Hello,

We fit robot arms into a university robotics school that has a demonstration hall. There they want a left robot hand, complete with wrist and forearm, that students can program and visitors can shake. We expect to take ten a year.

It should move like a person's hand: 24 joints, 20 of them under separate control. It must make a fist, and the thumb must meet the tips of the index and little fingers. The wrist should bend at least 40 degrees each way and tilt sideways at least 15. It has to carry 0.5 kg in a wrap grip and press with 3.5 N at the tip of a straight index finger. A finger should close from fully open in 1.5 s.

Please keep to human proportions: palm no wider than 110 mm without the thumb, forearm no thicker than 80 mm, and no more than 700 mm from the arm's face to the fingertips. Our arm allows 2 kg.

The arm has an ISO 9409-1-50-4-M6 face: four M6 threads on a 50 mm circle, a 31.5 mm centring recess and a 6 mm dowel. An eight-pin M12 lead comes out of its middle with 12 V at 4 A, 5 V at 0.5 A and a CAN bus. The stop button cuts only the 12 V. After a stop, a visitor must be able to push the fingers open, and the hand must not drop at the wrist.

It works indoors, in a clean and dry room, for some hours a day. Students should be able to see the joints working. This is a premium instrument: function and repair come before price.

We understand that you have lathes, mills, routers, sheet metal work, welding and printers in house, and outside suppliers for castings, mouldings, springs, gears, motors, coatings and circuit boards.

Kind regards

---

**What the hand must do, in numbers**

- A straight index finger reaches 48 + 26 + 28 = 102 mm beyond its knuckle. A tip force of 3.5 N therefore asks 0.36 N m there.
- The farthest fingertip is 214 mm from the wrist pivot. Half a kilogram there asks 0.5 × 9.81 × 0.214 = 1.05 N m of the wrist, plus the hand's own weight.
- Ten hands a year rule out moulds and dies.

**1. Where twenty motors can live**

Eighteen motors of 10 × 52 mm in the palm would make two layers of nine, 90 × 20 × 52 mm. That fills the space in which the thumb and a folding palm must move. Air muscles need an air line, and the arm offers only electricity. So the motors go in the forearm, and tendons work the digits.

All 18 on one plate would make the forearm about 79 mm thick, with the motors almost touching. I stand them by turns on two plates instead. Motors on one plate then have at least 6.2 mm between them, and the forearm is 71 mm thick. This costs one more 75 mm bay, which the length limit allows.

**2. Two tendons a joint**

One tendon with a return spring would take the spring's pull out of every grip. Each spool therefore winds one tendon on as it lets the other off. The tendons are 0.5 mm braided UHMWPE in 1.3 mm lined coil sheaths. Each sheath ends just before its pulley, so the joints on its way do not change the tendon's working length.

The tendon lies at 2 mm radius on the spool and 7 mm on the knuckle pulley. With 0.15 N m from the gearmotor and 20% lost in the sheath:

| Joint | Continuous torque | Gives |
|---|---|---|
| Knuckle | 0.15 × 7/2 × 0.8 = 0.42 N m | 4.1 N at the index tip |
| Outer joints | 0.15 × 6.4/2 × 0.8 = 0.38 N m | 4.6 N, as the tip turns with the middle joint (0.38/0.082) |
| Finger spread | 0.15 × 9/2 × 0.8 = 0.54 N m | 4.7 N sideways, 114 mm from its pin |
| Thumb opposition | 0.38 N m | 4.0 N, 97 mm off its axis |

The free speed at the knuckle is 294/3.5 = 84 degrees a second.

**3. Which four joints share a motor**

The fingertips do. A crossed stainless link bends each tip at about the same angle as its middle joint, which helps a finger wrap round an object. The other 20 joints each have their own control.

**4. Fingers that show their works**

Each finger link is a pair of 2 mm polycarbonate plates on aluminium cores. The links nest: 18.4 mm wide at the root, 14.2 at the middle and 10 at the tip. The index, middle and ring fingers stand at a pitch of 20 mm, which leaves less than 2 mm between their first links. Ball bearings of 3 mm bore carry the bending joints. Axles run from plate to plate, so that the screws clamp the axle and not the balls. A polycarbonate window shows the control board.

The knuckle and segment plates are clear polycarbonate too, as aluminium would hide the spread pins. At 4.1 N the index finger tilts its pin with 4.1 × 0.114 = 0.47 N m. Held by the palm frame alone, the 3 mm steel pin would bend only 467 × 11²/(2 × 210,000 × 4) = 0.03 mm at the plate. The plate takes about 0.47/0.0118 = 40 N from the pin's end, or 11 MPa on 3 × 1.2 mm, its chamfer not counted; polycarbonate bears about 14 MPa for long.

**5. Thumb and little finger that meet**

A thumb on a fixed base could not face both the index and the little finger. The thumb stands on a swivel along the palm's edge, which turns 70 degrees. Its slanted root also rolls 60 degrees each way. The little finger stands on a hinged segment of the palm that folds toward it. The inner edge of the segment's plate slants by 0.4 mm toward the fingers: at 0.8 mm it would touch the knuckle plate at about 3.4 degrees, and the fold starts at 3.

**6. A wrist that stays up**

Tendons at the wrist would let the hand sink once power is off. Two lead screws push rods on a horn instead: together they bend the hand, against each other they tilt it. Their 2 mm lead at an efficiency of 0.37 should hold without power.

One motor gives 0.145 × 2π/0.002 × 0.37 = 168 N. On a 20.5 mm lever at 45 degrees that is 2.44 N m of bend. On a 13 mm lever at 20 degrees it is 2.06 N m of tilt. After the payload, 1.0 N m is left, enough for 1 kg of hand at 100 mm.

A steel cross joins the axes. With both motors at their current limit (470 N), its 8 mm stem sees 470 × 13.5/50.3 = 126 MPa; 303 steel yields at about 190.

**7. Getting it on the arm**

The base would cover the arm's four bolts. A cup is therefore bolted on first, and the forearm plugs into it and is held by six radial screws. The bolt heads reach 30 mm radius inside a 30.5 mm bore. A 24 mm hole lets the lead's M12 connector through.

**8. Wires and sheaths**

The 36 sheaths run as one bundle along the forearm and fan out across the wrist, with guard tubes where they rub. Power and bus wires are tied to the forearm frame before they cross. The finger leads are taped to a rod in the palm. A strand bonds the palm to the forearm, past the ball bearings. The 12 V and 5 V rails are separate, so the encoders keep counting after a stop.

**How each family is made**

- Side plates: 300 a year in 16 shapes, routed from sheet. All are flat, with countersunk holes from one face.
- Palm, forearm frame and metal covers: milled 6061. The window and the knuckle and segment plates are milled polycarbonate.
- Finger cores, yokes and pulleys: 7075, milled or turned, for thin walls round pressed bearings. The thumb's outer cores are milled polycarbonate.
- The digits' axles, cross and strut: turned 303 stainless. The wrist's pivot axle is 42CrMo4. Push rods and tip links: laser-cut 304 with reamed eyes.
- Guard: rolled 5052 sheet.
- Forearm shell: printed PA12, with 27 slots that let the motors' heat out through a fabric sleeve.
- Bought: gearmotors, bearings, tendons, sheaths, adjusters, sensors, dowels and screws.

**Order of assembly and service**

1. Press in bearings and bushes, and build each finger from the tip inward.
2. Put the fingers in place and press in their spread pins, hinge the segment, slide in the thumb and close it with the corner cap.
3. Add palm cover, guard, horn and wrist cross.
4. Build the forearm, join it to the strut and pin the push rods.
5. Thread the tendons, crimp their nipples and set the preload at the adjusters.
6. Fit the control board, back plates and window. Zero the joints in a gauge, then pull on shell and sleeve.

For service, the forearm is unplugged from its cup; sleeve and shell then slide off to bare the motors. The adjusters' heads face inward, which makes them slow to reach. As repair comes before price, a better way to them has to be worked out before release.

**Check against the brief**

| Target | Verdict |
|---|---|
| 24 joints, 20 separate | Met |
| Fist; thumb to index and little finger | Ranges allow it; to be tested |
| Wrist 40 and 15 degrees | Met: 45 and 20 |
| 0.5 kg in a wrap grip | Wrist met. Grip to be tested: about 16 N at four tips, at friction 0.3 on both sides, holds 10 N against 4.9 |
| 3.5 N at index tip | 4.1 N calculated; sheath loss to be tested |
| Close in 1.5 s | 100/84 = 1.2 s unloaded; to be tested |
| Palm 110 mm | Met: 97 when open, 102 at most as it folds |
| Forearm 80 mm | Met: 71 |
| Length 700 mm | Met: 594 |
| Mass 2 kg | Budget 1.49 kg; I expect nearer 1.7 once built; to be weighed. Missed with the load in its grip, as the arm then bears 1.7 + 0.5 = 2.2 kg. Before release, hand, forearm and cup together must be brought down to a weighed 2 − 0.5 = 1.5 kg at most, at some cost in stiffness, unless the buyer's arm can bear more |
| Arm's face and lead | Face met: four 6.6 mm holes on 50 mm, 31.5 mm spigot, 6 mm dowel hole. The plug is an eight-pin M12; the lead's pin order is to be asked of the buyer |
| 12 V, 4 A | Too close to call met until measured at rated load: 2 × 1.3/1.4 + 18 × 0.15/1.33 = 3.9 A. All peaks together would draw 5.3 A, so the controllers must hold the mean down |
| 5 V, 0.5 A | Fused at that; the draw is to be measured |
| Fingers push open after a stop | Not shown: the effort to drive the 256:1 gearheads back has to be worked out and tested; if too high, they need a lower ratio, and stronger motors to keep the 3.5 N |
| Wrist holds after a stop | The screws should hold, as their efficiency is below one half; to be tested under load. If they creep, the thread needs one start, not two |
| Joints visible | Met: the spread pins lie under the knuckle and segment plates, which are clear |
| Indoor, dry use | Met; the joints have no seals |
| Some hours a day | Tendon wear and motor heat need an endurance run |
| Students program it | CAN bus fitted; the software isn't in the model yet |
| Visitors shake it | Open: the screws don't give way, so the controller can't limit a visitor's force. Its 168 N equals only 168 × 20.5/100 = 34 N at 100 mm from the wrist. The buyer must name the force, and the stem and its bearings be sized for it |
| Price | Not costed |

**Weak spots still open**

- The thumb's sheaths bend most and may lose 35%. Its sideways joint then gives only about 2.5 N at the tip; the loss is to be measured.
- Spread fingers can touch, so the controller must keep them apart.
- In a stall with both wrist motors at their limit, the inner stem bearing would see 470 × 24.5/11 = 1,050 N. That is probably above its static rating, so the controller holds the sum of the two thrusts to one motor's 168 N, which is all that the bend counts on. The bearing then sees 168 × 24.5/11 = 374 N, and must be bought with a static rating above that.
- The wrist has a hard stop at only one of its four ends. The other three must get one before release.

The model that follows doesn't have the lighter parts yet: which of them can give up the 0.2 kg has to be worked out.

design.py (build123d, millimetres) builds the pieces and their assembly, and ends with product, the parts list, where each made piece names the folder of its shop programs. Its other words: bodies: what moves as one, the first standing still; joins: how the copies of a body hold; joints: a tree, each at 0 in the pose drawn; loops: pins that close a linkage; couples: gears, screws, belts and cables; cables: drawn only; order: each copy with the way it comes from, and how far; show: about six seconds of the product at work; stands: false if it is held, hung or bolted down; mounted: what a wall, door or bench holds; part_of: the larger machine; yearly: how many are made in a year; spec: the ratings, loads, sizes and flows of such a product; drives: what moves each axis; tools: tool points with their payload; harnesses: wires and cables with their ends, holds and runs, cut to length. Part 1 of 4:

FILE: design.py
"""Tendon-driven left robot hand with its wrist and forearm: 24 joints, moved by 20 motors in the forearm.

Palm sizes are (u, v, w): u from the wrist pivot to the fingers, v toward the thumb, w from the back into the palm.
The forearm has the same axes, without the wrist's tilt. In a digit, x runs along the link, y to its gripping side and z along its joints.
"""

from collections import defaultdict, namedtuple
from contextlib import contextmanager
from math import acos, atan2, cos, degrees, dist, hypot, pi, radians, sin, sqrt

from build123d import *


# ---------------------------------------------------------------- Sizes

PIVOT_HEIGHT = 76
WRIST_TILT = 10.4
BEND_RANGE, SIDEWAYS_RANGE = 45, 20  # of the wrist, each way
KNUCKLE_RANGE, OUTER_RANGE, SPREAD_RANGE, FOLD_RANGE = (-10, 90), (0, 90), (-20, 20), (3, 48)  # from the flat hand
OPPOSITION_RANGE, ROLL_RANGE, SWING_RANGE, THUMB_RANGE = (0, 70), (-60, 60), (-15, 15), (-20, 70)
PITCH = {1.6: 0.35, 2: 0.4, 2.5: 0.45, 3: 0.5, 4: 0.7, 5: 0.8, 6: 1}
CLEARANCE = {1.6: 1.7, 2: 2.2, 2.5: 2.7, 3: 3.2, 4: 4.3, 5: 5.3, 6: 6.6}
SUNK_HEAD = {1.6: 3.6, 2: 4.48, 2.5: 5.6, 3: 6.3, 4: 8.96}  # the sharp cone, and so the countersink: ISO 7046 for M1.6 and M3, else ISO 10642
CROSS_HEAD = {1.6: 3, 3: 5.5}  # the rim of an ISO 7046 head
LEAD_IN, PLAY, TIGHT, SLIDE, SEAM = 0.3, 0.04, 0.02, 0.01, 0.2  # SLIDE comes off a shaft that is pushed into a ball bearing (g6)

# Tendons. Each driven joint has two, of braided UHMWPE, in coil sheaths with a PTFE liner
TENDON, SHEATH, GUARD_TUBE, TENDON_HOLE, TENDON_WAY, SOCKET = 0.5, 1.3, 3.2, 0.8, 1.5, (1.4, 2)  # a sheath's socket: diameter and depth
GROOVE, GROOVE_DEEP, NIPPLE, SHEATH_EFFICIENCY = 0.8, 0.85, 1.6, 0.8  # a nipple, crimped on the tendon, lies in a hole across the groove
FERRULE, FERRULE_SHANK = (2.8, 2.5), 1.5  # spreads a sheath's thrust on polycarbonate: diameter and length of its head
BLOCK, BLOCK_STOP, BLOCK_LEVEL, BLOCK_SCREWS, BLOCK_AWAY = (5, 17.4, 3.6), 6.7, 2, [(0, -3.2), (0, 3.2)], 11.5  # holds two sheaths before a pulley

# Fingers: spread pin (u, v), heading, three link lengths, pose (knuckle, middle joint), and the cradle in the first link
Finger = namedtuple("Finger", "pivot heading links pose cradle")
FINGERS = {
    "middle": Finger((92, 7), -10.5, (50, 32, 28), (18, 54), "Long"),
    "index": Finger((89, 27), -10.5, (48, 26, 28), (10, 10), "Long"),
    "ring": Finger((89, -13), -9.5, (50, 32, 28), (25, 35), "Short"),
    "little": Finger((80, -34.5), -6.7, (38, 22, 22), (11, 16), "Short"),
}
PLATE_SIZES = {22: "Short", 26: "Medium", 32: "Long"}  # by the length of the second link
KNUCKLE_W, KNUCKLE_AHEAD = 14, 12
PULLEY_R, PULLEY_THICK, PULLEY_SCREW_R, KNUCKLE_NIPPLE = 7.6, 3.2, 4.8, -40  # at the knuckles and the palm fold
RING_THICK, RING_SEAT, RING_NIPPLE = 2.4, (4.2, 3.8), -45  # the pulley ring of a middle joint; radius and flat of its seat
SIDE = 2  # clear side plates
FIRST_HALF, SECOND_HALF, TIP_HALF = 7.2, 5.1, 3  # inner faces of the plates, from the finger's middle
ROOT_R, FIRST_R, SECOND_R, TIP_R = 8, 8.5, 7, 6
SECOND_FROM, TIP_FROM = 6.7, 5  # where the inner plates begin
DRUM_R, DRUM_HALF, TIP_DRUM_R, SPACER_R = 7, 3.75, 6.5, 4.5
KNUCKLE_R, TIP_CORE, ANCHOR, ANCHOR_COLLAR = 4.7, 3, 2.6, 4.8
BAR, BAR_HALF, CRADLE_FRONT = 3, 8, -7.5  # crossbars, measured from the middle joint
CRADLES, SHELF_Y, SHELF, SHELF_Z = {"Long": 21.5, "Short": 17.5}, -5.9, 1.2, -1.6
CRADLE_STOP, CRADLE_WAY = 4.2, 5.6  # y of the tendons in the rear and the front crossbar
BUTTON_AT, BUTTON_D, BUTTON_DOME, BUTTON_STEM = (-12.6, 0.3), 8.5, 2, 4  # holds the index finger's leads down: (x, z) from the middle joint
DRUM_BAR = (7.5, 11.5)
DRUM_SCREWS = [(9.5, -5.6), (9.5, 5.6)]
TIP_SCREWS = [(9, -2.7), (9, 2.7)]
MAGNET, MAGNET_SEAT, MAGNET_R = (2, 3), 2.05, 5.4
FINGER_MAGNETS = [(230, DRUM_HALF), (130, DRUM_HALF)]  # angle and z of a north and a south pole, which reach the sensor at the two ends of the travel
HALL, HALL_AT = (3.2, 4, 1.5), (-4, -4)  # TO-92S sensor that faces the magnets' poles, from the middle joint
PIN, PIN_R, LINK, LINK_Z = 2, 4.7, 1.2, 3.8  # coupling links: pin, its radius about the joint, thickness, inner face
ANCHOR_ANGLE, TIP_PIN_ANGLE = -24, 66
# Bore, outside, width
BEARINGS = JOINT_BEARING, KNUCKLE_BEARING, HEEL_BEARING, SWIVEL_BEARING, PIVOT_BEARING, STEM_BEARING = (3, 6, 2.5), (3, 7, 3), (4, 7, 2), (4, 9, 2.5), (4, 13, 5), (6, 13, 5)
ROLL_BEARING, SPOOL_BEARING, NECK_BEARING = (7, 11, 3), (4, 7, 2), (8, 16, 5)
BEARING_FLANGE, HEEL_FLANGE_D, SWIVEL_FLANGE_D, WRIST_SHOULDER, ROLL_SHOULDER = 0.6, 8.2, 10.3, 11, 9.8
KNUCKLE_FLANGE = (8.1, 0.8)  # diameter and width on an F683ZZ; the yoke's hub lies between two
AXLE_COLLAR, END_PLAY = 4.2, 0.05  # the sleeves are that much short, so that the screws clamp the axle and not the balls
GAUGE_PIN = 2.01  # ground to 0.002, for holes that a hundredth reamer holds to 0.004
# The push rods' ball joints, with the thickness of the rod and the radius of its eye. The necked balls tilt 33 degrees
BALL = namedtuple("Ball", "pin d wide neck seat thick eye")(3, 6.4, 8, 4, 8, 2, 5.2)
BUSH = (3, 4, 2.5, 5.6, 0.5)  # bore, outside, length, flange and its thickness

# The wrist's lead screws, measured along the screw from the motor's face
WALL, ARM_WALL, ARM_FRONT_WALL = 3, 5, 61
SPINDLE_PITCH, JOURNAL, TIP_SEAT, TIP_FLOAT, FORK_EAR, SLEEVE_WALL = 1, 2.5, 4, 0.1, 2, 0.8
# Trapezoidal spindle: diameter, starts and ends of its thread. Its nut: length, half width, offset of the ball, guide rod and its offset, ends of the guide sleeve.
# The efficiency is that of the greased thread with the sleeve's drag; it holds without power.
SPINDLE = namedtuple("Spindle", "d starts thread nut half pin rod offset sleeve efficiency")(6, 2, (ARM_WALL, ARM_FRONT_WALL), 10, 4.6, 9.2, 4, 7.5, (-9, 9), 0.37)
PILOT_TURN, SPINDLE_HOLE, FACE_PCD, FACE_THREAD = 15, 7, 19, (2, 4)  # at the wrist motors
# Body, nose and shaft as diameter and length; continuous N m and free rpm behind the gearhead
Motor = namedtuple("Motor", "d long nose nose_long shaft shaft_long torque rpm grams name")
MOTORS = {
    "Tendon": Motor(10, 52, 6, 2.3, 2, 6, 0.15, 49, 20, "servo motor 10 mm, coreless DC 12 V 1.5 W, gear 256:1, encoder"),
    "Wrist": Motor(22, 62, 14, 1.6, 5, None, 0.145, 565, 125,
        "servo motor 22 mm, coreless DC 12 V 9 W, gear 16:1, encoder, with lead screw Tr6x2 P1 in thrust bearings for 500 N"),
}
NOSE_PITCH, FLAT_DEPTH, OVERLOAD = 0.5, 0.25, {"Tendon": 1.33, "Wrist": 1.4}

# The tendon drives: 21 stations round the forearm, three for pillars and 18 for spools, whose motors stand by turns on the rear and the front plate
STATIONS, STATION_R, FIRST_PILLAR = 21, 27.5, 90
DECK_PILLARS, MOTOR_STATIONS = (0, 7, 14), (1, 3, 5, 8, 10, 12, 15, 17, 19)
DECK_PLATE, DECK_GAP, DECK_PILLAR_D, STUD, STOP_RING, DECK_DOWEL_R = 5, 9, 6, 30, (19, 23.5), 21.5
SPOOL_CORE, SPOOL_D, SPOOL_COLLAR, SPOOL_SHOULDER, TRACK, TRACK_LEVELS = 3.5, 6.5, 4.8, 5.5, 1.6, (6.6, 2.4)
ADJUSTER, ADJUSTER_HEAD = (2.5, 6), (3.5, 3)  # thread and length; across the flats and height. Screwed out, it tightens its tendon

# Yokes, and the bars that hold the sheaths of their sideways tendons
POST_R, POST_W, LUG_W, PIN_LUG_R, TONGUE_HALF = 2.8, (3.15, 12.85), (13.5, 17.5), 3.5, 3
SPREAD_R, SPREAD_THICK, SPREAD_NIPPLE, YOKE_WALL, YOKE_WALL_HALF = 9.6, 2.4, 76, (0.8, 3.8), 8.6
STOP_BAR, BAR_BEHIND, BAR_END = (3.5, 4), 14.5, 1.6  # its section; from its rear face to the nearest spread pin
BAR_SCREWS = {"Palm": (-13, 7, 27), "Little": (-39, -30)}

# Covers
PLATE, PALM_W, EDGE = 2.5, 32, 0.4
THUMB_EDGE, LITTLE_EDGE, LUG_R, HEEL = 38, -24, 9, 4
SEAM_CENTRE, SEAM_R = (14.5, 7), 60
WINDOW, WINDOW_PROUD, WINDOW_TOP, WINDOW_CORNER = 1.5, 1, 18.5, 8
CHIP_AT, CHIP_RECESS = (42, -1), (13, 21, 0.7)
WINDOW_SWEEP = [(LUG_R, 2), (17, -15), (38, LITTLE_EDGE)]
LOBE_R, LOBES = 10.7, [(92.3, 27.3), (94.7, 7), (92.3, -13.3)]
CORNER_SCREWS, BACK_SCREW = [(-2.7, 33), (-2.7, 25.4)], (61.7, 23.8)
KNUCKLE_SCREWS, KNUCKLE_HOLES = [(73.5, 34.5), (73.5, -20.5)], [(81, 16.5), (81, -2.5)]
WINDOW_SCREWS = [(62, -21.3), (51.5, -21.3), (36, -21.3)]
HEEL_SCREWS = [(32.5, 14), (15, 8)]  # (v, w)
WALL_SCREWS, COVER_SCREWS, CAP_SCREWS = [(62.1, -8.8), (62.1, 22.8), (42.9, -16.5)], [(79, -1.5), (79, 18.5)], [(0.5, 24.5), (-5.5, 24.5)]
GUARD, GUARD_R, GUARD_U, GUARD_NOTCH = 1.2, 11.5, (57.5, 100.5), (6.3, 15.5)
GUARD_SCREWS = [(69, 20), (80, 20)]  # (u, w)
CAP_TOP, CAP_FOOT = 51.5, 11.5
LEAD_ROD = (76.2, 5)  # (u, w) of the rod that the fingers' leads are taped to
BEARING_U, DECK_U, FLOOR_W, RAIL_W = 60.6, (73, 83), 13.2, 8.6  # the frame's cross wall, its deck for the spread pins, and its walls' depths
RAIL_U = 20  # where the rail under the window begins
WRIST_STOP, STOP_NOSE, STOP_POST = 22, (1.6, 4.4), 4  # the hand's tilt at which a nose meets the strut's head, its section, and the depth of its post

# Little-finger segment, as it would lie in the flat hand
HINGE, HINGE_LUGS, HINGE_LUG, FOLD_POSE = (-27.5, 16), (21.5, 47), 3, 6  # (v, w) of the axis; u of the frame's lugs
SEGMENT_V, SEGMENT_U, SEGMENT_W, SEGMENT_TAIL = (-44.5, -23.8), 41, 5.5, 23.6
LITTLE_SCREWS, LITTLE_HOLE = [(66.5, -29), (56.5, -29)], (51, -37.5)
FOLD_NIPPLE, HINGE_PLAY = 225, 0.15

# Thumb; places in its root are measured along the slanted axis, from the swivel's
SWIVEL, SWIVEL_R, ROOT_U, ROOT_ANGLE, ROOT_LONG, ROOT_D, ROOT_COLLAR = (38, 28), 8.5, 14, 48, 46, 15, 26
THUMB_PLANE, THUMB_POSE = 45, (22, 18)
THUMB_LINKS, THUMB_R = (24, 26, 34), (7, 10, 8)
OPPOSITION_BLOCK, SWIVEL_STEM = 210, 10
NOTCH_FLOOR, NOTCH_WALL, ROLL_GROOVE, ROLL_STOP, ROLL_RELIEF = 6, (8.5, 13), 11, 6.6, 5.2  # the swivel's notch for the root, and the wall that holds its sheaths
ROOT_FOOT, ROOT_STEP, ROOT_TUBE, ROOT_BORE, DISC_BORE, DISC_SCREWS = 6.5, 20, 33, 13, 6, (45, 225)
SPIGOT_FOOT, SPIGOT_BORE, SPIGOT_HEAD, DISC_AT = -5, 5.2, (8.6, 1), 29
SWING_AT, SWING_LEVER, EAR_R, EAR_PLAY = 41, 4.7, 3.5, 0.15  # the sideways joint
HUB_WEB, HUB_BAR, HUB_HALF, HUB_SCREWS = 2.6, (9.5, 14.5), 8.2, [(12, -2.6), (12, 2.6)]
THUMB_BAR, THUMB_BAR_HALF, THUMB_SCREWS, THUMB_SECOND_FROM = (10, 16.5), 7.7, [(13, -2.8), (13, 2.8)], 7.5
THUMB_TIP_SCREWS, THUMB_TIP_FROM = [(11, -4), (11, 4)], 7
THUMB_TIP_HUB = 5  # radius
BEND_GROOVE, TIP_GROOVE, THUMB_FLANGE, LANE_Y, THUMB_HALL = -5.5, 3.45, 1.5, 4.8, (-1.5, -5.4)  # z of the grooves; the tip's sheaths pass beyond LANE_Y
THUMB_MAGNETS, THUMB_WEB_TOP = [(180, DRUM_HALF), (280, HUB_WEB)], 1.9  # the drum's web passes under its ferrules

# Wrist and forearm
WRIST_W, CROSS_HALF, CROSS_FOOT, STEM_END, STEM_THREAD = 17, 6, 9.5, -35.3, 6
STEM_COLLAR, STEM_WAIST = 9.6, 7.5  # the shoulders for the neck bearing and the stem bearing
STRUT_V, STRUT_D, STRUT_HEAD_R, STRUT_HEAD_HALF, STRUT_SPIGOT = -19, 13, 11.5, 8, (9, 10)
DISC_D, DISC_THICK, DISC_SLOT, DISC_DOME, PIVOT_COLLAR = 10.5, 2, 27, 1.4, 6
DISC_STUD, DISC_RELIEF = (2.5, 6), (1.9, 1.2)  # diameter, length
THUMB_SENSOR, WRIST_SENSOR, SIDEWAYS_SENSOR = (11, 6, 2.1), (20, 8.3, 3.4), (16, 8.3, 3)  # outside, bore, thickness
HORN_HALF, HORN_THICK, HORN_SCREW, HORN_DOWEL, HORN_PILOT, ROD_V, PUSH_ROD = 9, 6, 8.5, 14, 3, 13, 77
ARM_MOTOR_U, ARM_ROW_W, ARM_SPINE, ARM_RIB = -110, 28, (18, 23), (4, 35)  # the rib's width and top
TIE_TAB, TIE_PITCH, TIE_NOTCH, TIE_MOUTH = 12.5, 9.5, 7, 5.2  # two waisted tabs that the hand's wires are tied to: v of the first
ARM_AXIS, SLEEVE_R = (4, 22), 35.5
CLOTH, STRETCH, SHELL, SHELL_RIM, SHELL_SCREWS, SHELL_SCREW_AT = 1, 0.1, 1.2, (2, 7), (30, 150, 270), 2.2  # the knit lies stretched over the shell
VENTS, VENT, VENT_U = 9, (80, 13), (-120, -212, -304)  # slots round the shell, which let the motors' heat out through the knit
CUFF = [(-29.5, 30.5), (-32, 31.5), (-38, 33.6), (-43, 35), (-48, 35.5)]  # (u, radius); the underside is straight
PILLARS, PILLAR_D, PILLAR_LONG = [(-11, 7.5), (19, 7.5), (0, 43)], 8, 75
BULKHEAD, BULKHEAD_RIM, BULKHEAD_LUG, BULKHEAD_EYE = 3, 26, 5.5, 4
BASE, BASE_SPIGOT, BASE_RECESS, BASE_WINDOWS = 4, (61, 7), 53, (14, 17.5)  # six windows: diameter and radius
FLANGE, FLANGE_PCD, FLANGE_SPIGOT, FLANGE_BORE = 4, 50, (31.5, 4), 24  # tool side of ISO 9409-1-50-4-M6, with a bore for the arm's M12 plug
CUP_D, CUP_DEEP, CUP_SCREWS, CUP_SCREW_AT = 66, 15, range(0, 360, 60), 4

# The sheaths leave the stop ring as one bundle, lie in two layers along the shell's back, and fan out through the cuff.
# They slide in their ways as the joints move, and the bundle's bow takes up their slack
BUNDLE_R, ARCH_R, ARCH_PITCH, ARCH_U = (8, 6.5), 31.7, 2.7, (-115, -60)
VIOLET, LILAC, BLUE, YELLOW, ORANGE, DARK = "#7456b8", "#9c92b8", "#2b4fd0", "#d2bf1e", "#f04a12", "#23264a"
# Each joint's pair of sheaths: colour, that of its guard tube if it rubs in the wrist, (v, w) in the cuff, its points through the wrist, and each sheath's own points in the palm
Lane = namedtuple("Lane", "colour tube cuff wrist palm")
LANES = {
    "palm fold": Lane(DARK, None, (-8, 7.5), [(0, -8, 7), (14, -7, 10)], ([(30, -5, 10)], [(30, -4, 20)])),
    "little spread": Lane(BLUE, None, (-6.5, 7.5), [(0, -6.8, 8), (14, -5.5, 10)], ([(45, -10, 13), (55, -27, 11), (58, -41, 13)], [(45, -10, 11), (55, -21, 11)])),
    "little knuckle": Lane(BLUE, None, (-5, 7.5), [(0, -5.4, 8), (14, -4, 10)], ([(46, -10, 15), (56, -27, 14), (61, -40, 10)], [(45, -10, 20), (56, -24, 22), (68, -37, 23)])),
    "little outer": Lane(BLUE, None, (-3.5, 7.5), [(0, -4, 8), (14, -2.5, 10)], ([(45, -8, 13), (57, -22, 11.5), (67, -29, 8.5)], [(45, -8, 18), (57, -21, 19.5), (67, -27, 19.5)])),
    "ring knuckle": Lane(VIOLET, ORANGE, (-8, 3.5), [(0, -4.8, 4.8), (13, -3, 7.5)], ([(42, -8, 10), (62, -14, 9.5), (76, -16.5, 8.5)], [(42, -6, 16), (62, -15, 20.5)])),
    "middle knuckle": Lane(VIOLET, ORANGE, (-4.5, 3), [(0, 4.8, 4.8), (13, 3.5, 8)], ([(42, 3, 10), (62, 4.5, 9.5), (76, 3, 8.5)], [(42, 4, 16), (62, 5, 20.5)])),
    "ring spread": Lane(BLUE, BLUE, (-1.2, 3), [(0, 5, 8.2), (14, 1, 10)], ([(42, -6, 11.5), (65, -16.5, 11.5)], [(42, -2, 12), (62, -4, 11.5)])),
    "ring outer": Lane(VIOLET, None, (1, 7), [(0, 7.4, 8.2), (14, 4, 11)], ([(42, -4, 10), (62, -7, 9.5), (76, -7.5, 8.5)], [(42, -3, 16), (62, -4.5, 19), (78, -7, 19)])),
    "middle spread": Lane(LILAC, None, (2.5, 7), [(0, 8.8, 8.2), (14, 5.5, 11)], ([(42, 1, 11.5), (62, -1, 11.5)], [(42, 12, 12), (62, 15, 11.5)])),
    "middle outer": Lane(VIOLET, ORANGE, (3.5, 3), [(0, 8.1, 4.8), (13, 6.8, 8)], ([(42, 12, 10), (62, 13.5, 9.5), (76, 12.5, 8.5)], [(42, 9, 16), (62, 11, 19), (78, 12.5, 19)])),
    "index spread": Lane(LILAC, LILAC, (7, 5), [(-4, 10.5, 17.5), (12, 10, 17)], ([(42, 15, 13), (62, 18, 11.5)], [(42, 23, 14), (62, 29.5, 11.5)])),
    "index knuckle": Lane(LILAC, None, (8.5, 9), [(-4, 10.5, 21), (12, 10, 20.5)], ([(42, 17, 12), (62, 19.5, 9.5), (76, 22, 8.5)], [(42, 14, 19), (62, 16, 21), (78, 22.5, 21)])),
    "index outer": Lane(VIOLET, LILAC, (10.5, 5), [(-4, 14, 18.2), (12, 13.3, 17.2)], ([(42, 24, 11), (62, 28.5, 9.5), (76, 31, 8.5)], [(42, 16, 18), (62, 18, 19), (78, 30, 19)])),
    "thumb opposition": Lane(LILAC, None, (12.5, 9), [(-4, 12, 21), (12, 11.6, 20.5)], ([(44, 16, 12)], [(44, 10, 24)])),
    "thumb sideways": Lane(YELLOW, YELLOW, (14, 6), [(-6, 17.3, 17.5), (3, 18, 18.5)], ([(7, 27, 19.5)], [(7, 26, 22)])),
    "thumb roll": Lane(DARK, None, (16, 9), [(-4, 13.6, 21), (12, 13.5, 20.5)], ([(34, 22, 16), (39, 32, 16)], [(32, 20, 25)])),
    "thumb tip": Lane(LILAC, LILAC, (18, 7), [(-6, 17, 21), (3, 17.6, 21.8)], ([(9, 27, 20)], [(6, 28, 20)])),
    "thumb bend": Lane(LILAC, LILAC, (21, 10), [(-6, 17, 24.5), (3, 17.6, 25)], ([(9, 26, 23)], [(6.5, 26, 24)])),
}

# Boards: w of the face that looks to the palm, and thickness
CONTROL_W, CONTROL_THICK, FINGER_BOARD, STANDOFF = 5, 0.8, (11, 11, 0.8), 4
STACK_SCREWS = [(56.5, 10), (36, 31), (50, 31)]
DRIVER_D, DRIVER_BORE, DRIVER_THICK, DRIVER_SCREW = 65, 19, 1.6, (29, 46)  # radius and angle of a screw
ARM_BOARD_U, ARM_BOARD_V, ARM_BOARD_W, ARM_BOARD_THICK = (-102.5, -57), (-20, 28), 14, 1.6
ARM_BOARD_SCREWS = [(-90, -16), (-90, 22), (-72, -16), (-72, 22)]


# ---------------------------------------------------------------- Sizes that follow from these


def polar(r, angle, about=(0, 0)):
    return about[0] + r * cos(radians(angle)), about[1] + r * sin(radians(angle))


def heading(a, b):
    return degrees(atan2(b[1] - a[1], b[0] - a[0]))


def crank_angle(centre, r, pin, link, side=1):
    """Angle of a crank of radius r about centre, when a link of that length ties it to pin."""
    d = dist(centre, pin)
    return heading(centre, pin) - side * degrees(acos((r * r + d * d - link * link) / (2 * r * d)))


def tip_link(span):
    return dist(polar(PIN_R, ANCHOR_ANGLE), polar(PIN_R, TIP_PIN_ANGLE, (span, 0)))


def cradle_screws(long):
    return [(CRADLE_FRONT - BAR / 2, 0), (CRADLE_FRONT - long + BAR / 2, 0)]


def pitch_r(rim):
    """Radius at which a tendon lies in the groove of a rim."""
    return rim - GROOVE_DEEP + TENDON / 2


def pulley_screws(nipple=0, centre=(0, 0)):
    return [polar(PULLEY_SCREW_R, nipple + angle, centre) for angle in (-90, 90)]


def poles(magnets):
    return [(*polar(MAGNET_R, angle), z) for angle, z in magnets]


def block_screws(centre, angle):
    """(v, w) of the screws of a stop block that stands at that angle from its pulley."""
    return [polar(y, angle + 90, polar(BLOCK_AWAY, angle, centre)) for _, y in BLOCK_SCREWS]


def spread_stops(name):
    """v of a finger's two sideways tendons."""
    return [FINGERS[name].pivot[1] + side * pitch_r(SPREAD_R) for side in (-1, 1)]


def stations(numbers, r=STATION_R):
    return [polar(r, number * 360 / STATIONS) for number in numbers]


def adjuster_seat(number, track):
    """In the stop ring, where a tendon comes in from its spool; z points inward."""
    return Rot(0, 0, number * 360 / STATIONS) * Pos(STOP_RING[1], (1, -1)[track] * SPOOL_R, TRACK_LEVELS[track]) * Rot(0, -90, 0)


def pillar_thread(d):
    return 2 * d + 2.5


def face_screws(centre=(0, 0), turn=0):
    """The two screws in a wrist motor's face."""
    return [polar(FACE_PCD / 2, angle + turn, centre) for angle in (-90, 90)]


def pilot_screws(side):
    """(v, w) of a wrist motor's two screws, the one under the frame's spine first."""
    return face_screws((side * ROD_V, ARM_ROW_W), -side * PILOT_TURN)


X, Y, Z = Vector(1, 0, 0), Vector(0, 1, 0), Vector(0, 0, 1)
JOINT_SEAT, KNUCKLE_SEAT, HEEL_SEAT, SWIVEL_SEAT, PIVOT_SEAT, STEM_SEAT = (outside - TIGHT / 2 for _, outside, _ in BEARINGS)
DOWEL_SEAT = 3 - TIGHT  # for all 3 mm dowels
ROLL_SEAT, SPOOL_SEAT, NECK_SEAT = (outside - TIGHT / 2 for _, outside, _ in (ROLL_BEARING, SPOOL_BEARING, NECK_BEARING))
# The thumb's tip and bend each have a bearing under their groove: its outer face from the link's middle, and the room left before the plate
TIP_BEARING_AT = 2 * DRUM_HALF - TIP_HALF
THUMB_WASHER = SECOND_HALF - TIP_BEARING_AT
BEND_BEARING_AT = FIRST_HALF - THUMB_WASHER
# Between the inner rings of a pair of bearings: outside, bore and length
RING_SPACERS = {name: (outside, bore + 0.1, span - 2 * wide) for name, outside, (bore, _, wide), span in (
    ("Joint", AXLE_COLLAR, JOINT_BEARING, 2 * DRUM_HALF), ("Tip joint", AXLE_COLLAR, JOINT_BEARING, 2 * TIP_HALF),
    ("Knuckle", AXLE_COLLAR, KNUCKLE_BEARING, 2 * DRUM_HALF), ("Roll", SPIGOT_HEAD[0], ROLL_BEARING, ROOT_STEP - ROOT_FOOT),
    ("Pivot", PIVOT_COLLAR, PIVOT_BEARING, 2 * CROSS_HALF), ("Thumb", AXLE_COLLAR, JOINT_BEARING, DRUM_HALF + BEND_BEARING_AT))}
PALM_FINGERS, WRIST_DRIVES = ("index", "middle", "ring"), {"upper wrist": 1, "lower wrist": -1}
BAR_FINGERS = {"Palm": PALM_FINGERS, "Little": ("little",)}
BAR_U = {kind: FINGERS[names[0]].pivot[0] - BAR_BEHIND for kind, names in BAR_FINGERS.items()}
KNUCKLE_GROOVE, RING_GROOVE, SPREAD_W = FIRST_HALF - PULLEY_THICK / 2, RING_THICK / 2 - DRUM_HALF, POST_W[1] - SPREAD_THICK / 2
FOLD_WALL, OPPOSITION_U = SEGMENT_U - PULLEY_THICK / 2 + BLOCK_LEVEL, BEARING_U - BLOCK_LEVEL
BEND_NIPPLE, SPOOL_BORE = -sum(THUMB_RANGE) / 2, MOTORS["Tendon"].shaft - 2 * FLAT_DEPTH
SPOOL_SOCKET = (MOTORS["Tendon"].shaft / 2 + TIGHT, SPOOL_BORE / 2 + TIGHT, MOTORS["Tendon"].shaft_long + LEAD_IN)  # radius, flat and end
LEAN = Vector(sin(radians(ROOT_ANGLE)), 0, cos(radians(ROOT_ANGLE)))
NOTCH = Plane(ROOT_U * Z, LEAN.cross(Y), LEAN)  # in the swivel: z along the root, and x across it toward the fingers
SPOOL_R, SPOOL_STATIONS = (SPOOL_CORE + TENDON) / 2, [number for number in range(STATIONS) if number not in DECK_PILLARS]
DRIVER_SCREWS = [polar(DRIVER_SCREW[0], DRIVER_SCREW[1] + angle) for angle in (0, 120, 240)]
GUARD_V = THUMB_EDGE + SEAM / 2
GUARD_INSIDE = GUARD_V + GUARD_R - GUARD
HORN_W = PALM_W + PLATE + HORN_THICK / 2
ARM_FRONT_U = ARM_MOTOR_U + ARM_FRONT_WALL + WALL
STRUT_SCREW = (ARM_FRONT_U - STRUT_SPIGOT[1] / 2, STRUT_V, WRIST_W - 6)
TIE_U, TIE_TABS = ARM_FRONT_U + TIE_NOTCH / 2, [TIE_TAB + k * TIE_PITCH for k in range(2)]
BULKHEAD_U = ARM_MOTOR_U - PILLAR_LONG - BULKHEAD
STOP_RING_U = BULKHEAD_U - PILLAR_LONG - DECK_PLATE - DECK_GAP
BASE_U = STOP_RING_U - DECK_PLATE - PILLAR_LONG - BASE
DECK_R, BASE_R = (SLEEVE_R - CLOTH - wall - SEAM for wall in (SHELL, SHELL_RIM[0]))


# ---------------------------------------------------------------- Features


def pad(x, y, z, mode=Mode.ADD):
    """A block between three pairs of limits."""
    with Locations((sum(x) / 2, sum(y) / 2, sum(z) / 2)):
        Box(*(abs(b - a) for a, b in (x, y, z)), mode=mode)


def pocket(x, y, z):
    pad(x, y, z, Mode.SUBTRACT)


def boss(at, r, z, mode=Mode.ADD):
    with Locations((*at, sum(z) / 2)):
        Cylinder(r, abs(z[1] - z[0]), mode=mode)


def turned(profile):
    """The solid that a list of (radius, z) sweeps about Z."""
    return Solid.revolve(Face(Wire.make_polygon([(r, 0, z) for r, z in profile])), 360, Axis.Z)


def holes(points, along, profile):
    """Holes that enter at the points; the profile is (radius, depth) from the mouth on."""
    with Locations(*[Plane(p, z_dir=along) for p in points]):
        add(turned([(0, profile[0][1]), *profile, (0, profile[-1][1])]), mode=Mode.SUBTRACT)


def drilled(points, along, d, depth):
    holes(points, along, [(d / 2, 0), (d / 2, depth)])


def seat(points, along, d, depth, both=False):
    """Reamed through, with a lead-in at the mouth or at both ends."""
    far = [(d / 2, depth - LEAD_IN), (d / 2 + LEAD_IN, depth)] if both else [(d / 2, depth)]
    holes(points, along, [(d / 2 + LEAD_IN, 0), (d / 2, LEAD_IN), *far])


def twin_seat(at, along, seats, depth):
    """A bearing seat from each end, with a shoulder between them; each is (diameter, width, lead-in)."""
    near, far = ([(d / 2 + ease, 0), (d / 2, ease), (d / 2, wide), (WRIST_SHOULDER / 2, wide)] for d, wide, ease in seats)
    holes([at], along, near + [(r, depth - z) for r, z in reversed(far)])


def tapped(points, along, d, depth):
    """A blind thread, drilled two pitches deeper."""
    core = (d - PITCH[d]) / 2
    holes(points, along, [(d / 2, 0), (d / 2, depth), (core, depth), (core, depth + 2 * PITCH[d])])


def countersunk(points, along, d, depth):
    head, r = SUNK_HEAD[d] / 2, CLEARANCE[d] / 2
    holes(points, along, [(head, 0), (r, head - r), (r, depth)])


def sheath_stops(points, along, depth):
    """Sockets for the ends of sheaths; their tendons go on through."""
    (d, deep), r = SOCKET, TENDON_HOLE / 2
    holes(points, along, [(d / 2, 0), (d / 2, deep), (r, deep), (r, depth)])


def groove(rim, z, wide=GROOVE, deep=GROOVE_DEEP):
    """A tendon's groove in a rim about Z."""
    add(turned([(rim - deep, z - wide / 2), (rim + SEAM, z - wide / 2), (rim + SEAM, z + wide / 2), (rim - deep, z + wide / 2)]), mode=Mode.SUBTRACT)


def nipple_seat(rim, angle, z):
    boss(polar(pitch_r(rim), angle), NIPPLE / 2, z, Mode.SUBTRACT)


def level(points, z):
    return [(*p, z) for p in points]


def station(x, points):
    return [(x, *p) for p in points]


def bar(a, ra, b, rb):
    """In a sketch: two circles and the tangents between them."""
    turn, lean = heading(a, b), degrees(acos((ra - rb) / dist(a, b)))
    Polygon(polar(ra, turn - lean, a), polar(rb, turn - lean, b), polar(rb, turn + lean, b), polar(ra, turn + lean, a), align=None)
    for centre, r in ((a, ra), (b, rb)):
        disc(centre, r)


def disc(centre, r, mode=Mode.ADD):
    with Locations(centre):
        Circle(r, mode=mode)


def strip(x, y, mode=Mode.ADD):
    with Locations((sum(x) / 2, sum(y) / 2)):
        Rectangle(x[1] - x[0], y[1] - y[0], mode=mode)


def corners(sketch, *points):
    return [sketch.vertices().sort_by_distance((*p, 0))[0] for p in points]


def flatted(r, flat, z=0):
    """A round with a flat on its +y side."""
    with BuildSketch(Plane.XY.offset(z)) as section:
        Circle(r)
        strip((-r, r), (flat, r), Mode.SUBTRACT)
    return section.sketch


def shaft(start, *steps, ease=LEAD_IN):
    """Profile of a stepped shaft with both ends chamfered; each step is (diameter, z where it ends)."""
    ends = [start, *(z for _, z in steps)]
    side = [(d / 2, z) for (d, _), a, b in zip(steps, ends, ends[1:]) for z in (a, b)]
    (first, _), (last, end) = side[0], side[-1]
    return [(0, start), (first - ease, start), (first, start + ease), *side[1:-1], (last, end - ease), (last - ease, end), (0, end)]


def spin(profile):
    """Revolves a list of (radius, z) about Z."""
    with BuildSketch(Plane.XZ) as section:
        Polygon(*profile, align=None)
    revolve(section.sketch, Axis.Z)


# ---------------------------------------------------------------- Pieces of the digits


def make_first_plate(name, side):
    """Side plate of a finger's first link; side 1 looks to the little finger, and carries the knuckle's pulley and the tip link's anchor."""
    span, long = FINGERS[name].links[0], CRADLES[FINGERS[name].cradle]
    with BuildPart() as part:
        with BuildSketch():
            bar((0, 0), ROOT_R, (span, 0), FIRST_R)
        extrude(amount=side * SIDE)
        countersunk(level([(0, 0), (span, 0), *[(span + x, y) for x, y in cradle_screws(long)]], side * SIDE), -side * Z, 1.6, SIDE)
        if side > 0:
            countersunk(level([polar(PIN_R, ANCHOR_ANGLE, (span, 0)), *pulley_screws(KNUCKLE_NIPPLE)], SIDE), -Z, 1.6, SIDE)
    return part.part


def make_thumb_plate():
    span = THUMB_LINKS[0]
    with BuildPart() as part:
        with BuildSketch():
            bar((0, 0), THUMB_R[0], (span, 0), THUMB_R[1])
        extrude(amount=SIDE)
        countersunk(level([(0, 0), (span, 0), *HUB_SCREWS], SIDE), -Z, 1.6, SIDE)
    return part.part


def make_second_plate(span, start=SECOND_FROM, screws=DRUM_SCREWS):
    with BuildPart() as part:
        with BuildSketch() as outline:
            bar((0, 0), FIRST_R, (span, 0), SECOND_R)
            strip((-FIRST_R, start), (-FIRST_R, FIRST_R), Mode.SUBTRACT)
            fillet(outline.vertices().group_by(Axis.X)[0], 2)
        extrude(amount=SIDE)
        countersunk(level([*screws, (span, 0)], SIDE), -Z, 1.6, SIDE)
    return part.part


def make_tip_plate(span, r=TIP_R, start=TIP_FROM, screws=TIP_SCREWS):
    heel = max(r, TIP_DRUM_R)
    with BuildPart() as part:
        with BuildSketch() as outline:
            bar((0, 0), heel, (span - r, 0), r)
            strip((-heel, start), (-heel, heel), Mode.SUBTRACT)
            fillet(outline.vertices().group_by(Axis.X)[0], 2)
        extrude(amount=SIDE)
        countersunk(level([*screws, (span - r, 0)], SIDE), -Z, 1.6, SIDE)
    return part.part


def make_drum():
    """Body of the middle joint with its crossbar; the pulley ring makes up its width."""
    shoulder = RING_THICK - DRUM_HALF
    with BuildPart() as part:
        with BuildSketch(Plane.XY.offset(shoulder)):
            Circle(DRUM_R)
            strip((0, DRUM_BAR[1]), (-4.2, 4.2))
        extrude(amount=DRUM_HALF - shoulder)
        pad(DRUM_BAR, (-7.2, 7.2), (-SECOND_HALF, SECOND_HALF))
        for z in ((DRUM_HALF, SECOND_HALF), (-SECOND_HALF, shoulder)):  # ways for the tip link and for the cutter
            pocket(DRUM_BAR, (-4.2, 4.2), z)
        extrude(flatted(*(size - TIGHT for size in RING_SEAT)), -DRUM_HALF)
        drilled(level(DRUM_SCREWS, -SECOND_HALF), Z, 1.6 - PITCH[1.6], 2 * SECOND_HALF)
        for side in (1, -1):
            drilled(level(DRUM_SCREWS, side * SECOND_HALF), -side * Z, 1.6, 3.8)
        seat([(0, 0, DRUM_HALF)], -Z, JOINT_SEAT, 2 * DRUM_HALF, both=True)
        drilled(poles(FINGER_MAGNETS), -Z, MAGNET_SEAT, MAGNET[1])
    return part.part


def make_tip_drum():
    pin = polar(PIN_R, TIP_PIN_ANGLE)
    with BuildPart() as part:
        with BuildSketch():
            Circle(TIP_DRUM_R)
            strip((0, 9), (-4.4, 4.4))
            strip((8.5, 11.5), (-5.8, 5.8))
        extrude(amount=TIP_HALF, both=True)
        boss(pin, 1.5, (0, DRUM_HALF))
        drilled([(*pin, DRUM_HALF)], -Z, PIN, DRUM_HALF + TIP_HALF)
        drilled(level(TIP_SCREWS, TIP_HALF), -Z, 1.6, 2 * TIP_HALF)
        seat([(0, 0, -TIP_HALF)], Z, JOINT_SEAT, 2 * TIP_HALF)
    return part.part


def make_cradle(size):
    """The two crossbars of a first link, joined by a thin shelf for the finger board. The middle joint's sheaths end in the rear one."""
    long, wide = CRADLES[size], (-FIRST_HALF, FIRST_HALF)
    rear = CRADLE_FRONT - long
    with BuildPart() as part:
        for x in (rear, CRADLE_FRONT - BAR):
            pad((x, x + BAR), (-BAR_HALF, BAR_HALF), wide)
        fillet(part.edges().filter_by(Axis.Z).group_by(Axis.Y)[-1], 1)
        pad((rear, CRADLE_FRONT), (SHELF_Y, SHELF_Y + SHELF), (SHELF_Z, FIRST_HALF))
        pocket((rear, rear + BAR), (-BAR_HALF, SHELF_Y), (2.2, FIRST_HALF))  # wire way
        if size == "Long":
            pad((BUTTON_AT[0] - 2, CRADLE_FRONT), (SHELF_Y, SHELF_Y + BUTTON_STEM), (SHELF_Z, FIRST_HALF))
            drilled([(BUTTON_AT[0], SHELF_Y, BUTTON_AT[1])], Y, PIN, BUTTON_STEM)
        for side in (1, -1):
            sheath_stops([(rear, side * CRADLE_STOP, RING_GROOVE)], X, BAR)
            drilled([(CRADLE_FRONT, side * CRADLE_WAY, RING_GROOVE)], -X, TENDON_WAY, BAR)
            tapped(level(cradle_screws(long), side * FIRST_HALF), -side * Z, 1.6, 3.6)
    return part.part


def make_button():
    """z = 0 is the cradle's shelf."""
    r, under = BUTTON_D / 2, BAR_HALF + SHELF_Y + SEAM
    rim = under + 0.5
    with BuildPart() as part:
        spin(shaft(-BUTTON_STEM, (PIN + TIGHT, 0), (3.2, under), (BUTTON_D, rim), ease=0.15)[:-3] + [(r, rim), (0, rim)])
        with BuildSketch(Plane.XZ):
            with BuildLine():
                TangentArc((0, rim + BUTTON_DOME), (r, rim), tangent=(1, 0))
                Polyline((r, rim), (0, rim), (0, rim + BUTTON_DOME))
            make_face()
        revolve(axis=Axis.Z)
    return part.part


def make_yoke():
    """Knuckle yoke about its spread pin, with the pulley that swings it and a wall for the knuckle's sheaths."""
    knuckle, wheel, (rear, front) = (KNUCKLE_AHEAD, KNUCKLE_W), (POST_W[1] - SPREAD_THICK, POST_W[1]), YOKE_WALL
    hub = DRUM_HALF - KNUCKLE_FLANGE[1]
    with BuildPart() as part:
        boss((0, 0), SPREAD_R, wheel)
        groove(SPREAD_R, SPREAD_W)
        for side in (1, -1):
            nipple_seat(SPREAD_R, side * SPREAD_NIPPLE, wheel)
        pocket((front, SPREAD_R), (-SPREAD_R, SPREAD_R), wheel)
        with BuildSketch(Plane.XZ):
            disc(knuckle, KNUCKLE_R)
            strip((0, KNUCKLE_AHEAD), (KNUCKLE_W - KNUCKLE_R, POST_W[1]))
        extrude(amount=hub, both=True)
        boss((0, 0), POST_R, POST_W)
        pad(YOKE_WALL, (-FIRST_HALF, -DRUM_HALF), (KNUCKLE_W - YOKE_WALL_HALF, KNUCKLE_W + YOKE_WALL_HALF))
        pad(YOKE_WALL, (-DRUM_HALF, 0), (KNUCKLE_W - YOKE_WALL_HALF, POST_W[1]))
        sheath_stops([(rear, -KNUCKLE_GROOVE, KNUCKLE_W + side * pitch_r(PULLEY_R)) for side in (1, -1)], X, front - rear)
        seat([(0, 0, POST_W[0])], Z, BUSH[1], POST_W[1] - POST_W[0], both=True)
        seat([(KNUCKLE_AHEAD, -hub, KNUCKLE_W)], Y, KNUCKLE_SEAT, 2 * hub, both=True)
    return part.part


def make_axle(half, drum):
    with BuildPart() as part:
        spin(shaft(-half, (AXLE_COLLAR, -drum), (JOINT_BEARING[0] - SLIDE, half), ease=0.2))
        for side in (1, -1):
            drilled([(0, 0, side * half)], -side * Z, 1.6, 3.8)
        drilled([(0, 0, -half)], Z, 1.6 - PITCH[1.6], 2 * half)
    return part.part


def make_spacer(outside, bore, long):
    with BuildPart() as part:
        spin(shaft(0, (outside, long), ease=0.15 if long >= 2 else 0.1))
        drilled([(0, 0, 0)], Z, bore, long)
    return part.part


def make_anchor_pin():
    """Screwed to the first plate."""
    with BuildPart() as part:
        spin(shaft(LINK_Z + 0.05, (ANCHOR, LINK_Z + LINK + 0.05), (ANCHOR_COLLAR, FIRST_HALF), ease=0.15))
        drilled([(0, 0, 0)], Z, 1.6, FIRST_HALF)
    return part.part


def make_link(path, thick=LINK, eye=2, bore=PIN + TIGHT + PLAY, wide=2.4, larger=0):
    """A flat link along a path of points, with an eye at each end."""
    with BuildPart() as part:
        with BuildSketch():
            for a, b in zip(path, path[1:]):
                bar(a, wide / 2, b, wide / 2)
            for end, more in ((path[0], larger), (path[-1], 0)):
                disc(end, eye + more / 2)
                disc(end, (bore + more) / 2, Mode.SUBTRACT)
        extrude(amount=thick)
    return part.part


def make_tip_link(span):
    return make_link([(0, 0), (tip_link(span), 0)], larger=ANCHOR - PIN)


def make_push_rod():
    """Bowed to clear the forearm's front wall."""
    return make_link([(0, 0), (PUSH_ROD / 2, -3.5), (PUSH_ROD, 0)], BALL.thick, BALL.eye, BALL.seat - TIGHT, wide=5)


# ---------------------------------------------------------------- Pieces of the drives


def make_pulley():
    """Screwed to its link at z = 0; its hub bears on the inner ring of the knuckle's bearing."""
    with BuildPart() as part:
        spin(shaft(0, (2 * PULLEY_R, PULLEY_THICK), (AXLE_COLLAR, FIRST_HALF - DRUM_HALF - END_PLAY), ease=0.1))
        groove(PULLEY_R, PULLEY_THICK / 2)
        nipple_seat(PULLEY_R, 0, (0, PULLEY_THICK))
        drilled([(0, 0, 0)], Z, JOINT_BEARING[0] + TIGHT, FIRST_HALF)
        drilled(level(pulley_screws(), 0), Z, 1.6, PULLEY_THICK)
    return part.part


def make_pulley_ring():
    z = (-RING_THICK / 2, RING_THICK / 2)
    with BuildPart() as part:
        boss((0, 0), DRUM_R, z)
        groove(DRUM_R, 0)
        nipple_seat(DRUM_R, RING_NIPPLE, z)
        extrude(flatted(*RING_SEAT), RING_THICK, both=True, mode=Mode.SUBTRACT)
    return part.part


def make_stop_block():
    """The tendons leave it toward +x."""
    wide, long, thick = BLOCK
    with BuildPart() as part:
        pad((-wide / 2, wide / 2), (-long / 2, long / 2), (0, thick))
        sheath_stops([(-wide / 2, side * BLOCK_STOP, BLOCK_LEVEL) for side in (1, -1)], X, wide)
        countersunk(level(BLOCK_SCREWS, thick), -Z, 1.6, thick)
    return part.part


def make_stop_bar(kind):
    (thick, high), u, stops = STOP_BAR, BAR_U[kind], [v for name in BAR_FINGERS[kind] for v in spread_stops(name)]
    with BuildPart() as part:
        pad((u, u + thick), (min(stops) - BAR_END, max(stops) + BAR_END), (LUG_W[0] - high, LUG_W[0]))
        sheath_stops([(u, v, SPREAD_W) for v in stops], X, thick)
        drilled([(u + thick / 2, v, LUG_W[0]) for v in BAR_SCREWS[kind]], -Z, 1.6, high)
    return part.part


def make_spool():
    """z = 0 is the motor's face. It runs in two ball bearings; its tendons are knotted through the cores of its tracks, and wound opposite ways."""
    (bore, _, wide), (r, flat, end), far = SPOOL_BEARING, SPOOL_SOCKET, DECK_PLATE + DECK_GAP
    with BuildPart() as part:
        spin(shaft(DECK_PLATE - wide, (bore - SLIDE, DECK_PLATE + 0.15), (SPOOL_COLLAR, DECK_PLATE + 0.7), (SPOOL_D, far - 0.7), (SPOOL_COLLAR, far - 0.15), (bore - SLIDE, far + wide)))
        for z in TRACK_LEVELS:
            groove(SPOOL_D / 2, DECK_PLATE + z, TRACK, (SPOOL_D - SPOOL_CORE) / 2)
            drilled([(-SPOOL_CORE, 0, DECK_PLATE + z)], X, TENDON_HOLE, 2 * SPOOL_CORE)
        drilled([(0, 0, 0)], Z, SPOOL_BORE, far + wide)
        extrude(flatted(r, flat), end, mode=Mode.SUBTRACT)
    return part.part


def make_motor_plate():
    """Nine motors are screwed into z = 0; the other face has a bearing for each of the 18 spools, with a shoulder behind it."""
    deep = SPOOL_BEARING[2] + 0.1
    with BuildPart() as part:
        boss((0, 0), DECK_R, (0, DECK_PLATE))
        Hole(STOP_RING[0])
        seat(spools := level(stations(SPOOL_STATIONS), DECK_PLATE), -Z, SPOOL_SEAT, deep)
        drilled(spools, -Z, SPOOL_BEARING[1] - SEAM, deep + 0.75)  # the drill runs ahead of the reamer
        drilled(level(stations(MOTOR_STATIONS), 0), Z, MOTORS["Tendon"].nose, DECK_PLATE)
        drilled(level(stations(-number for number in MOTOR_STATIONS), 0), Z, SPOOL_SHOULDER, DECK_PLATE)
        drilled(level(stations(DECK_PILLARS), 0), Z, CLEARANCE[3], DECK_PLATE)
        drilled(level(stations(DECK_PILLARS[1:], DECK_DOWEL_R), 0), Z, GAUGE_PIN + TIGHT, DECK_PLATE)
    return part.part


def make_stop_ring():
    """Stands between the motor plates, and holds an adjuster for each sheath."""
    inside, outside = STOP_RING
    with BuildPart() as part:
        with BuildSketch() as outline:
            Circle(outside)
            for ear in stations(DECK_PILLARS):
                bar((0, 0), 2.6, ear, 2.6)
            fillet([corner for corner in outline.vertices() if abs(hypot(corner.X, corner.Y) - outside) < PLAY], 1.3)
            Circle(inside, mode=Mode.SUBTRACT)
        extrude(amount=DECK_GAP)
        drilled(level(stations(DECK_PILLARS), 0), Z, CLEARANCE[3], DECK_GAP)
        drilled(level(stations(DECK_PILLARS[1:], DECK_DOWEL_R), 0), Z, PIN, DECK_GAP)
        with Locations(*[adjuster_seat(number, track) for number in SPOOL_STATIONS for track in (0, 1)]):
            Cylinder(ADJUSTER[0] / 2, ADJUSTER[1], align=(Align.CENTER, Align.CENTER, Align.MIN), mode=Mode.SUBTRACT)
    return part.part


def make_wrist_nut():
    """Bronze nut: z along the screw, x to the guide rod, y to the fork for the rod's ball. Its guide sleeve is long enough to take the moment of the rod's pull."""
    gap, fork, floor, top = BALL.wide / 2 + PLAY, BALL.wide / 2 + FORK_EAR, SPINDLE.pin - BALL.eye - SEAM, SPINDLE.pin + BALL.pin / 2 + 1.3
    half, r, (start, end) = SPINDLE.half, SPINDLE.rod / 2 + SLEEVE_WALL, SPINDLE.sleeve
    near = [(half, -half), (half, 0), (fork, 0), (fork, top), (gap, top), (gap, floor)]
    far = [(-gap, floor), (-gap, top), (-fork, top), (-fork, floor + SEAM), (-half, floor - 1.6), (-half, -half)]
    with BuildPart() as part:
        with BuildSketch() as outline:
            Polygon(*near, *far, align=None)
            fillet(corners(outline, (gap, floor), (-gap, floor)), 1.6)
        extrude(amount=SPINDLE.nut / 2, both=True)
        boss((SPINDLE.offset, 0), r, SPINDLE.sleeve)
        pad((0, SPINDLE.offset), (-r, r), (-SPINDLE.nut / 2, SPINDLE.nut / 2))
        drilled([(0, 0, -SPINDLE.nut / 2)], Z, SPINDLE.d, SPINDLE.nut)
        drilled([(SPINDLE.offset, 0, start)], Z, SPINDLE.rod + PLAY, end - start)
        drilled([(-fork, SPINDLE.pin, 0)], X, DOWEL_SEAT, 2 * fork)
    return part.part


def make_bush(bore, outside, long, flange, thick):
    """Its bore is wider by as much as the press closes it."""
    with BuildPart() as part:
        spin(shaft(-long, (outside + TIGHT, 0), (flange, thick), ease=0.15))
        drilled([(0, 0, -long)], Z, bore + PLAY + TIGHT, long + thick)
    return part.part


# ---------------------------------------------------------------- Pieces of the thumb


def make_swivel():
    """z is u, and the root leans toward +x. The root stands in a notch, on a spigot through which the thumb's sheaths leave."""
    journal, (wall, front), far = SWIVEL_BEARING[0] + TIGHT / 4, NOTCH_WALL, 3 * SWIVEL_R
    (r, flat), ring = (size - TIGHT for size in RING_SEAT), (OPPOSITION_U - RING_THICK / 2, OPPOSITION_U + RING_THICK / 2)
    with BuildPart() as part:
        spin(shaft(-LUG_R - 2.2, (journal, HEEL + BEARING_FLANGE), (5, 5.2), (12, 7.3), (2 * SWIVEL_R, 35), (SWIVEL_STEM, ring[0]), (2 * r, ring[1] - SEAM),
            (5, BEARING_U - BEARING_FLANGE - END_PLAY), (journal, BEARING_U + 2.3)))
        pocket((-r, r), (flat, r), ring)
        with Locations(NOTCH):
            pocket((-far, wall), (-far, far), (NOTCH_FLOOR, far))
            for side in (1, -1):  # room for the two sheaths that roll the root
                pocket((front, far), (side * ROLL_RELIEF, side * far), (0, far))
        sheath_stops([NOTCH.from_local_coords((front, side * ROLL_STOP, ROLL_GROOVE)) for side in (1, -1)], -NOTCH.x_dir, front - wall)
        seat([NOTCH.origin + NOTCH_FLOOR * LEAN], -LEAN, ROLL_BEARING[0] + TIGHT, far)
    return part.part

def make_spigot():
    """The hollow pin that the thumb's root rolls on."""
    head, thick = SPIGOT_HEAD
    with BuildPart() as part:
        spin(shaft(SPIGOT_FOOT, (ROLL_BEARING[0] - SLIDE, ROOT_STEP), (head, ROOT_STEP + thick), ease=0.2))
        drilled([(0, 0, SPIGOT_FOOT)], Z, SPIGOT_BORE, ROOT_LONG)
    return part.part


def make_thumb_root():
    """The slanted barrel, which rolls about its own z, with two ears for the sideways joint along y. Groove and ears are"""
    with BuildPart() as part:
        spin(shaft(ROOT_FOOT, (ROOT_D, ROOT_COLLAR), (2 * SWIVEL_R, ROOT_LONG)))
        with BuildSketch(Plane.XZ) as outline:
            strip((-ROOT_D, ROOT_D), (0, ROOT_TUBE))
            bar((0, ROOT_COLLAR), EAR_R, (0, SWING_AT), EAR_R)
            fillet(corners(outline, (-EAR_R, ROOT_TUBE), (EAR_R, ROOT_TUBE)), 2.2)
        extrude(amount=ROOT_D, both=True, mode=Mode.INTERSECT)
        pocket((-ROOT_D, ROOT_D), (-ROOT_BORE / 2 - PLAY, ROOT_BORE / 2 + PLAY), (ROOT_TUBE, ROOT_LONG))
        drilled([(0, 0, ROOT_STEP)], Z, ROOT_BORE, ROOT_LONG)
        drilled([(0, 0, ROOT_FOOT)], Z, ROLL_SHOULDER, ROOT_STEP)
        for z, inward in ((ROOT_FOOT, Z), (ROOT_STEP, -Z)):  # the shoulder between these seats holds the thumb on its spigot
            drilled([(0, 0, z)], inward, ROLL_SEAT, ROLL_BEARING[2])
        groove(ROOT_D / 2, ROLL_GROOVE)
        drilled([(0, 0, ROLL_GROOVE)], -Y, NIPPLE, ROOT_D)
        drilled([(0, -ROOT_D, SWING_AT)], Y, PIN, 2 * ROOT_D)
        for angle in DISC_SCREWS:
            countersunk([(*polar(SWIVEL_R, angle), DISC_AT + WALL / 2)], Vector(*polar(-1, angle)), 1.6, WALL)
    return part.part


def make_stop_disc():
    """Screwed by its rim into the root's mouth. It holds the sideways joint's sheaths, and lets the others through."""
    with BuildPart() as part:
        spin(shaft(0, (ROOT_BORE - PLAY, WALL), ease=0.1))
        drilled([(0, 0, 0)], Z, DISC_BORE, WALL)
        sheath_stops([(side * SWING_LEVER, 0, 0) for side in (1, -1)], Z, WALL)
        drilled([(*polar(ROOT_BORE / 2, DISC_SCREWS[0]), WALL / 2)], Vector(*polar(1, DISC_SCREWS[1])), 1.6, ROOT_BORE)
    return part.part


def make_ferrule():
    """Stepped end cap of a sheath. Its shank stands in a socket, and the tendon's pull keeps its head, from z = 0 on, against the wall."""
    with BuildPart() as part:
        spin(shaft(-FERRULE_SHANK, (SOCKET[0] - PLAY, 0), FERRULE, ease=0.1))
        sheath_stops([(0, 0, FERRULE[1])], -Z, FERRULE[1] + FERRULE_SHANK)
    return part.part


def make_thumb_hub():
    """Clear core of the thumb's first link. It swings on the root's pin, pulled by two tendons whose nipples lie in it, and its crossbar holds the next joint's sheaths."""
    pin, half, wide = SWING_AT - ROOT_LONG, ROOT_BORE / 2 - EAR_PLAY, (-FIRST_HALF, FIRST_HALF)
    web, rear = (-HUB_WEB, HUB_WEB), pin - HUB_WEB
    with BuildPart() as part:
        pad((rear, HUB_BAR[1]), web, wide)
        pad((rear, pin + EAR_R), (-half, half), web)
        pad(HUB_BAR, (-HUB_HALF, HUB_HALF), wide)
        drilled([(pin, -half, 0)], Y, GAUGE_PIN + PLAY, 2 * half)
        for side in (1, -1):
            pocket(HUB_BAR, (side * LANE_Y, side * HUB_HALF), (HUB_WEB, FIRST_HALF))
            sheath_stops([(HUB_BAR[0], side * pitch_r(DRUM_R), BEND_GROOVE)], X, HUB_BAR[1] - HUB_BAR[0])
            drilled([(rear, 0, side * SWING_LEVER)], X, TENDON_HOLE, HUB_WEB)
            drilled([(pin, -HUB_WEB, side * SWING_LEVER)], Y, NIPPLE, 2 * HUB_WEB)
            tapped(level([(0, 0), *HUB_SCREWS], side * FIRST_HALF), -side * Z, 1.6, 4.6)
    return part.part


def make_thumb_drum():
    """Clear core of the thumb's second link, with its own pulley; its crossbar holds the tip's sheaths."""
    low, (rear, front) = BEND_GROOVE - THUMB_FLANGE, THUMB_BAR
    with BuildPart() as part:
        boss((0, 0), DRUM_R, (low, DRUM_HALF))
        pad((0, rear), (-LANE_Y, LANE_Y), (-DRUM_HALF, THUMB_WEB_TOP))
        for side in (1, -1):
            pocket((-DRUM_R, DRUM_R), (side * LANE_Y, side * DRUM_R), (HUB_WEB, DRUM_HALF))
        pad(THUMB_BAR, (-THUMB_BAR_HALF, THUMB_BAR_HALF), (-SECOND_HALF, SECOND_HALF))
        groove(DRUM_R, BEND_GROOVE)
        nipple_seat(DRUM_R, BEND_NIPPLE, (low, BEND_GROOVE + THUMB_FLANGE))
        sheath_stops([(rear, side * pitch_r(TIP_DRUM_R), TIP_GROOVE) for side in (1, -1)], X, front - rear)
        drilled(level(THUMB_SCREWS, -SECOND_HALF), Z, 1.6, 2 * SECOND_HALF)
        seat([(0, 0, DRUM_HALF)], -Z, JOINT_SEAT, DRUM_HALF - low, both=True)
        drilled(poles(THUMB_MAGNETS), -Z, MAGNET_SEAT, MAGNET[1])
        drilled(poles(THUMB_MAGNETS[1:]), Z, MAGNET_SEAT, DRUM_HALF - HUB_WEB)  # the drill's way past the lane's wall
    return part.part


def make_thumb_tip():
    """Clear core of the thumb's tip. Its own pulley on one side and a hub on the other keep it between the second link's plates."""
    top, end = TIP_GROOVE + THUMB_FLANGE, (THUMB_LINKS[2] - THUMB_R[2], 0)
    with BuildPart() as part:
        with BuildSketch():
            bar((0, 0), TIP_DRUM_R, end, TIP_DRUM_R)
        extrude(amount=TIP_HALF, both=True)
        boss((0, 0), TIP_DRUM_R, (0, top))
        boss((0, 0), THUMB_TIP_HUB, (-top, 0))
        groove(TIP_DRUM_R, TIP_GROOVE)
        nipple_seat(TIP_DRUM_R, RING_NIPPLE, (TIP_GROOVE - THUMB_FLANGE, top))
        drilled(level([*THUMB_TIP_SCREWS, end], -TIP_HALF), Z, 1.6, 2 * TIP_HALF)
        seat([(0, 0, top)], -Z, JOINT_SEAT, 2 * top, both=True)
    return part.part
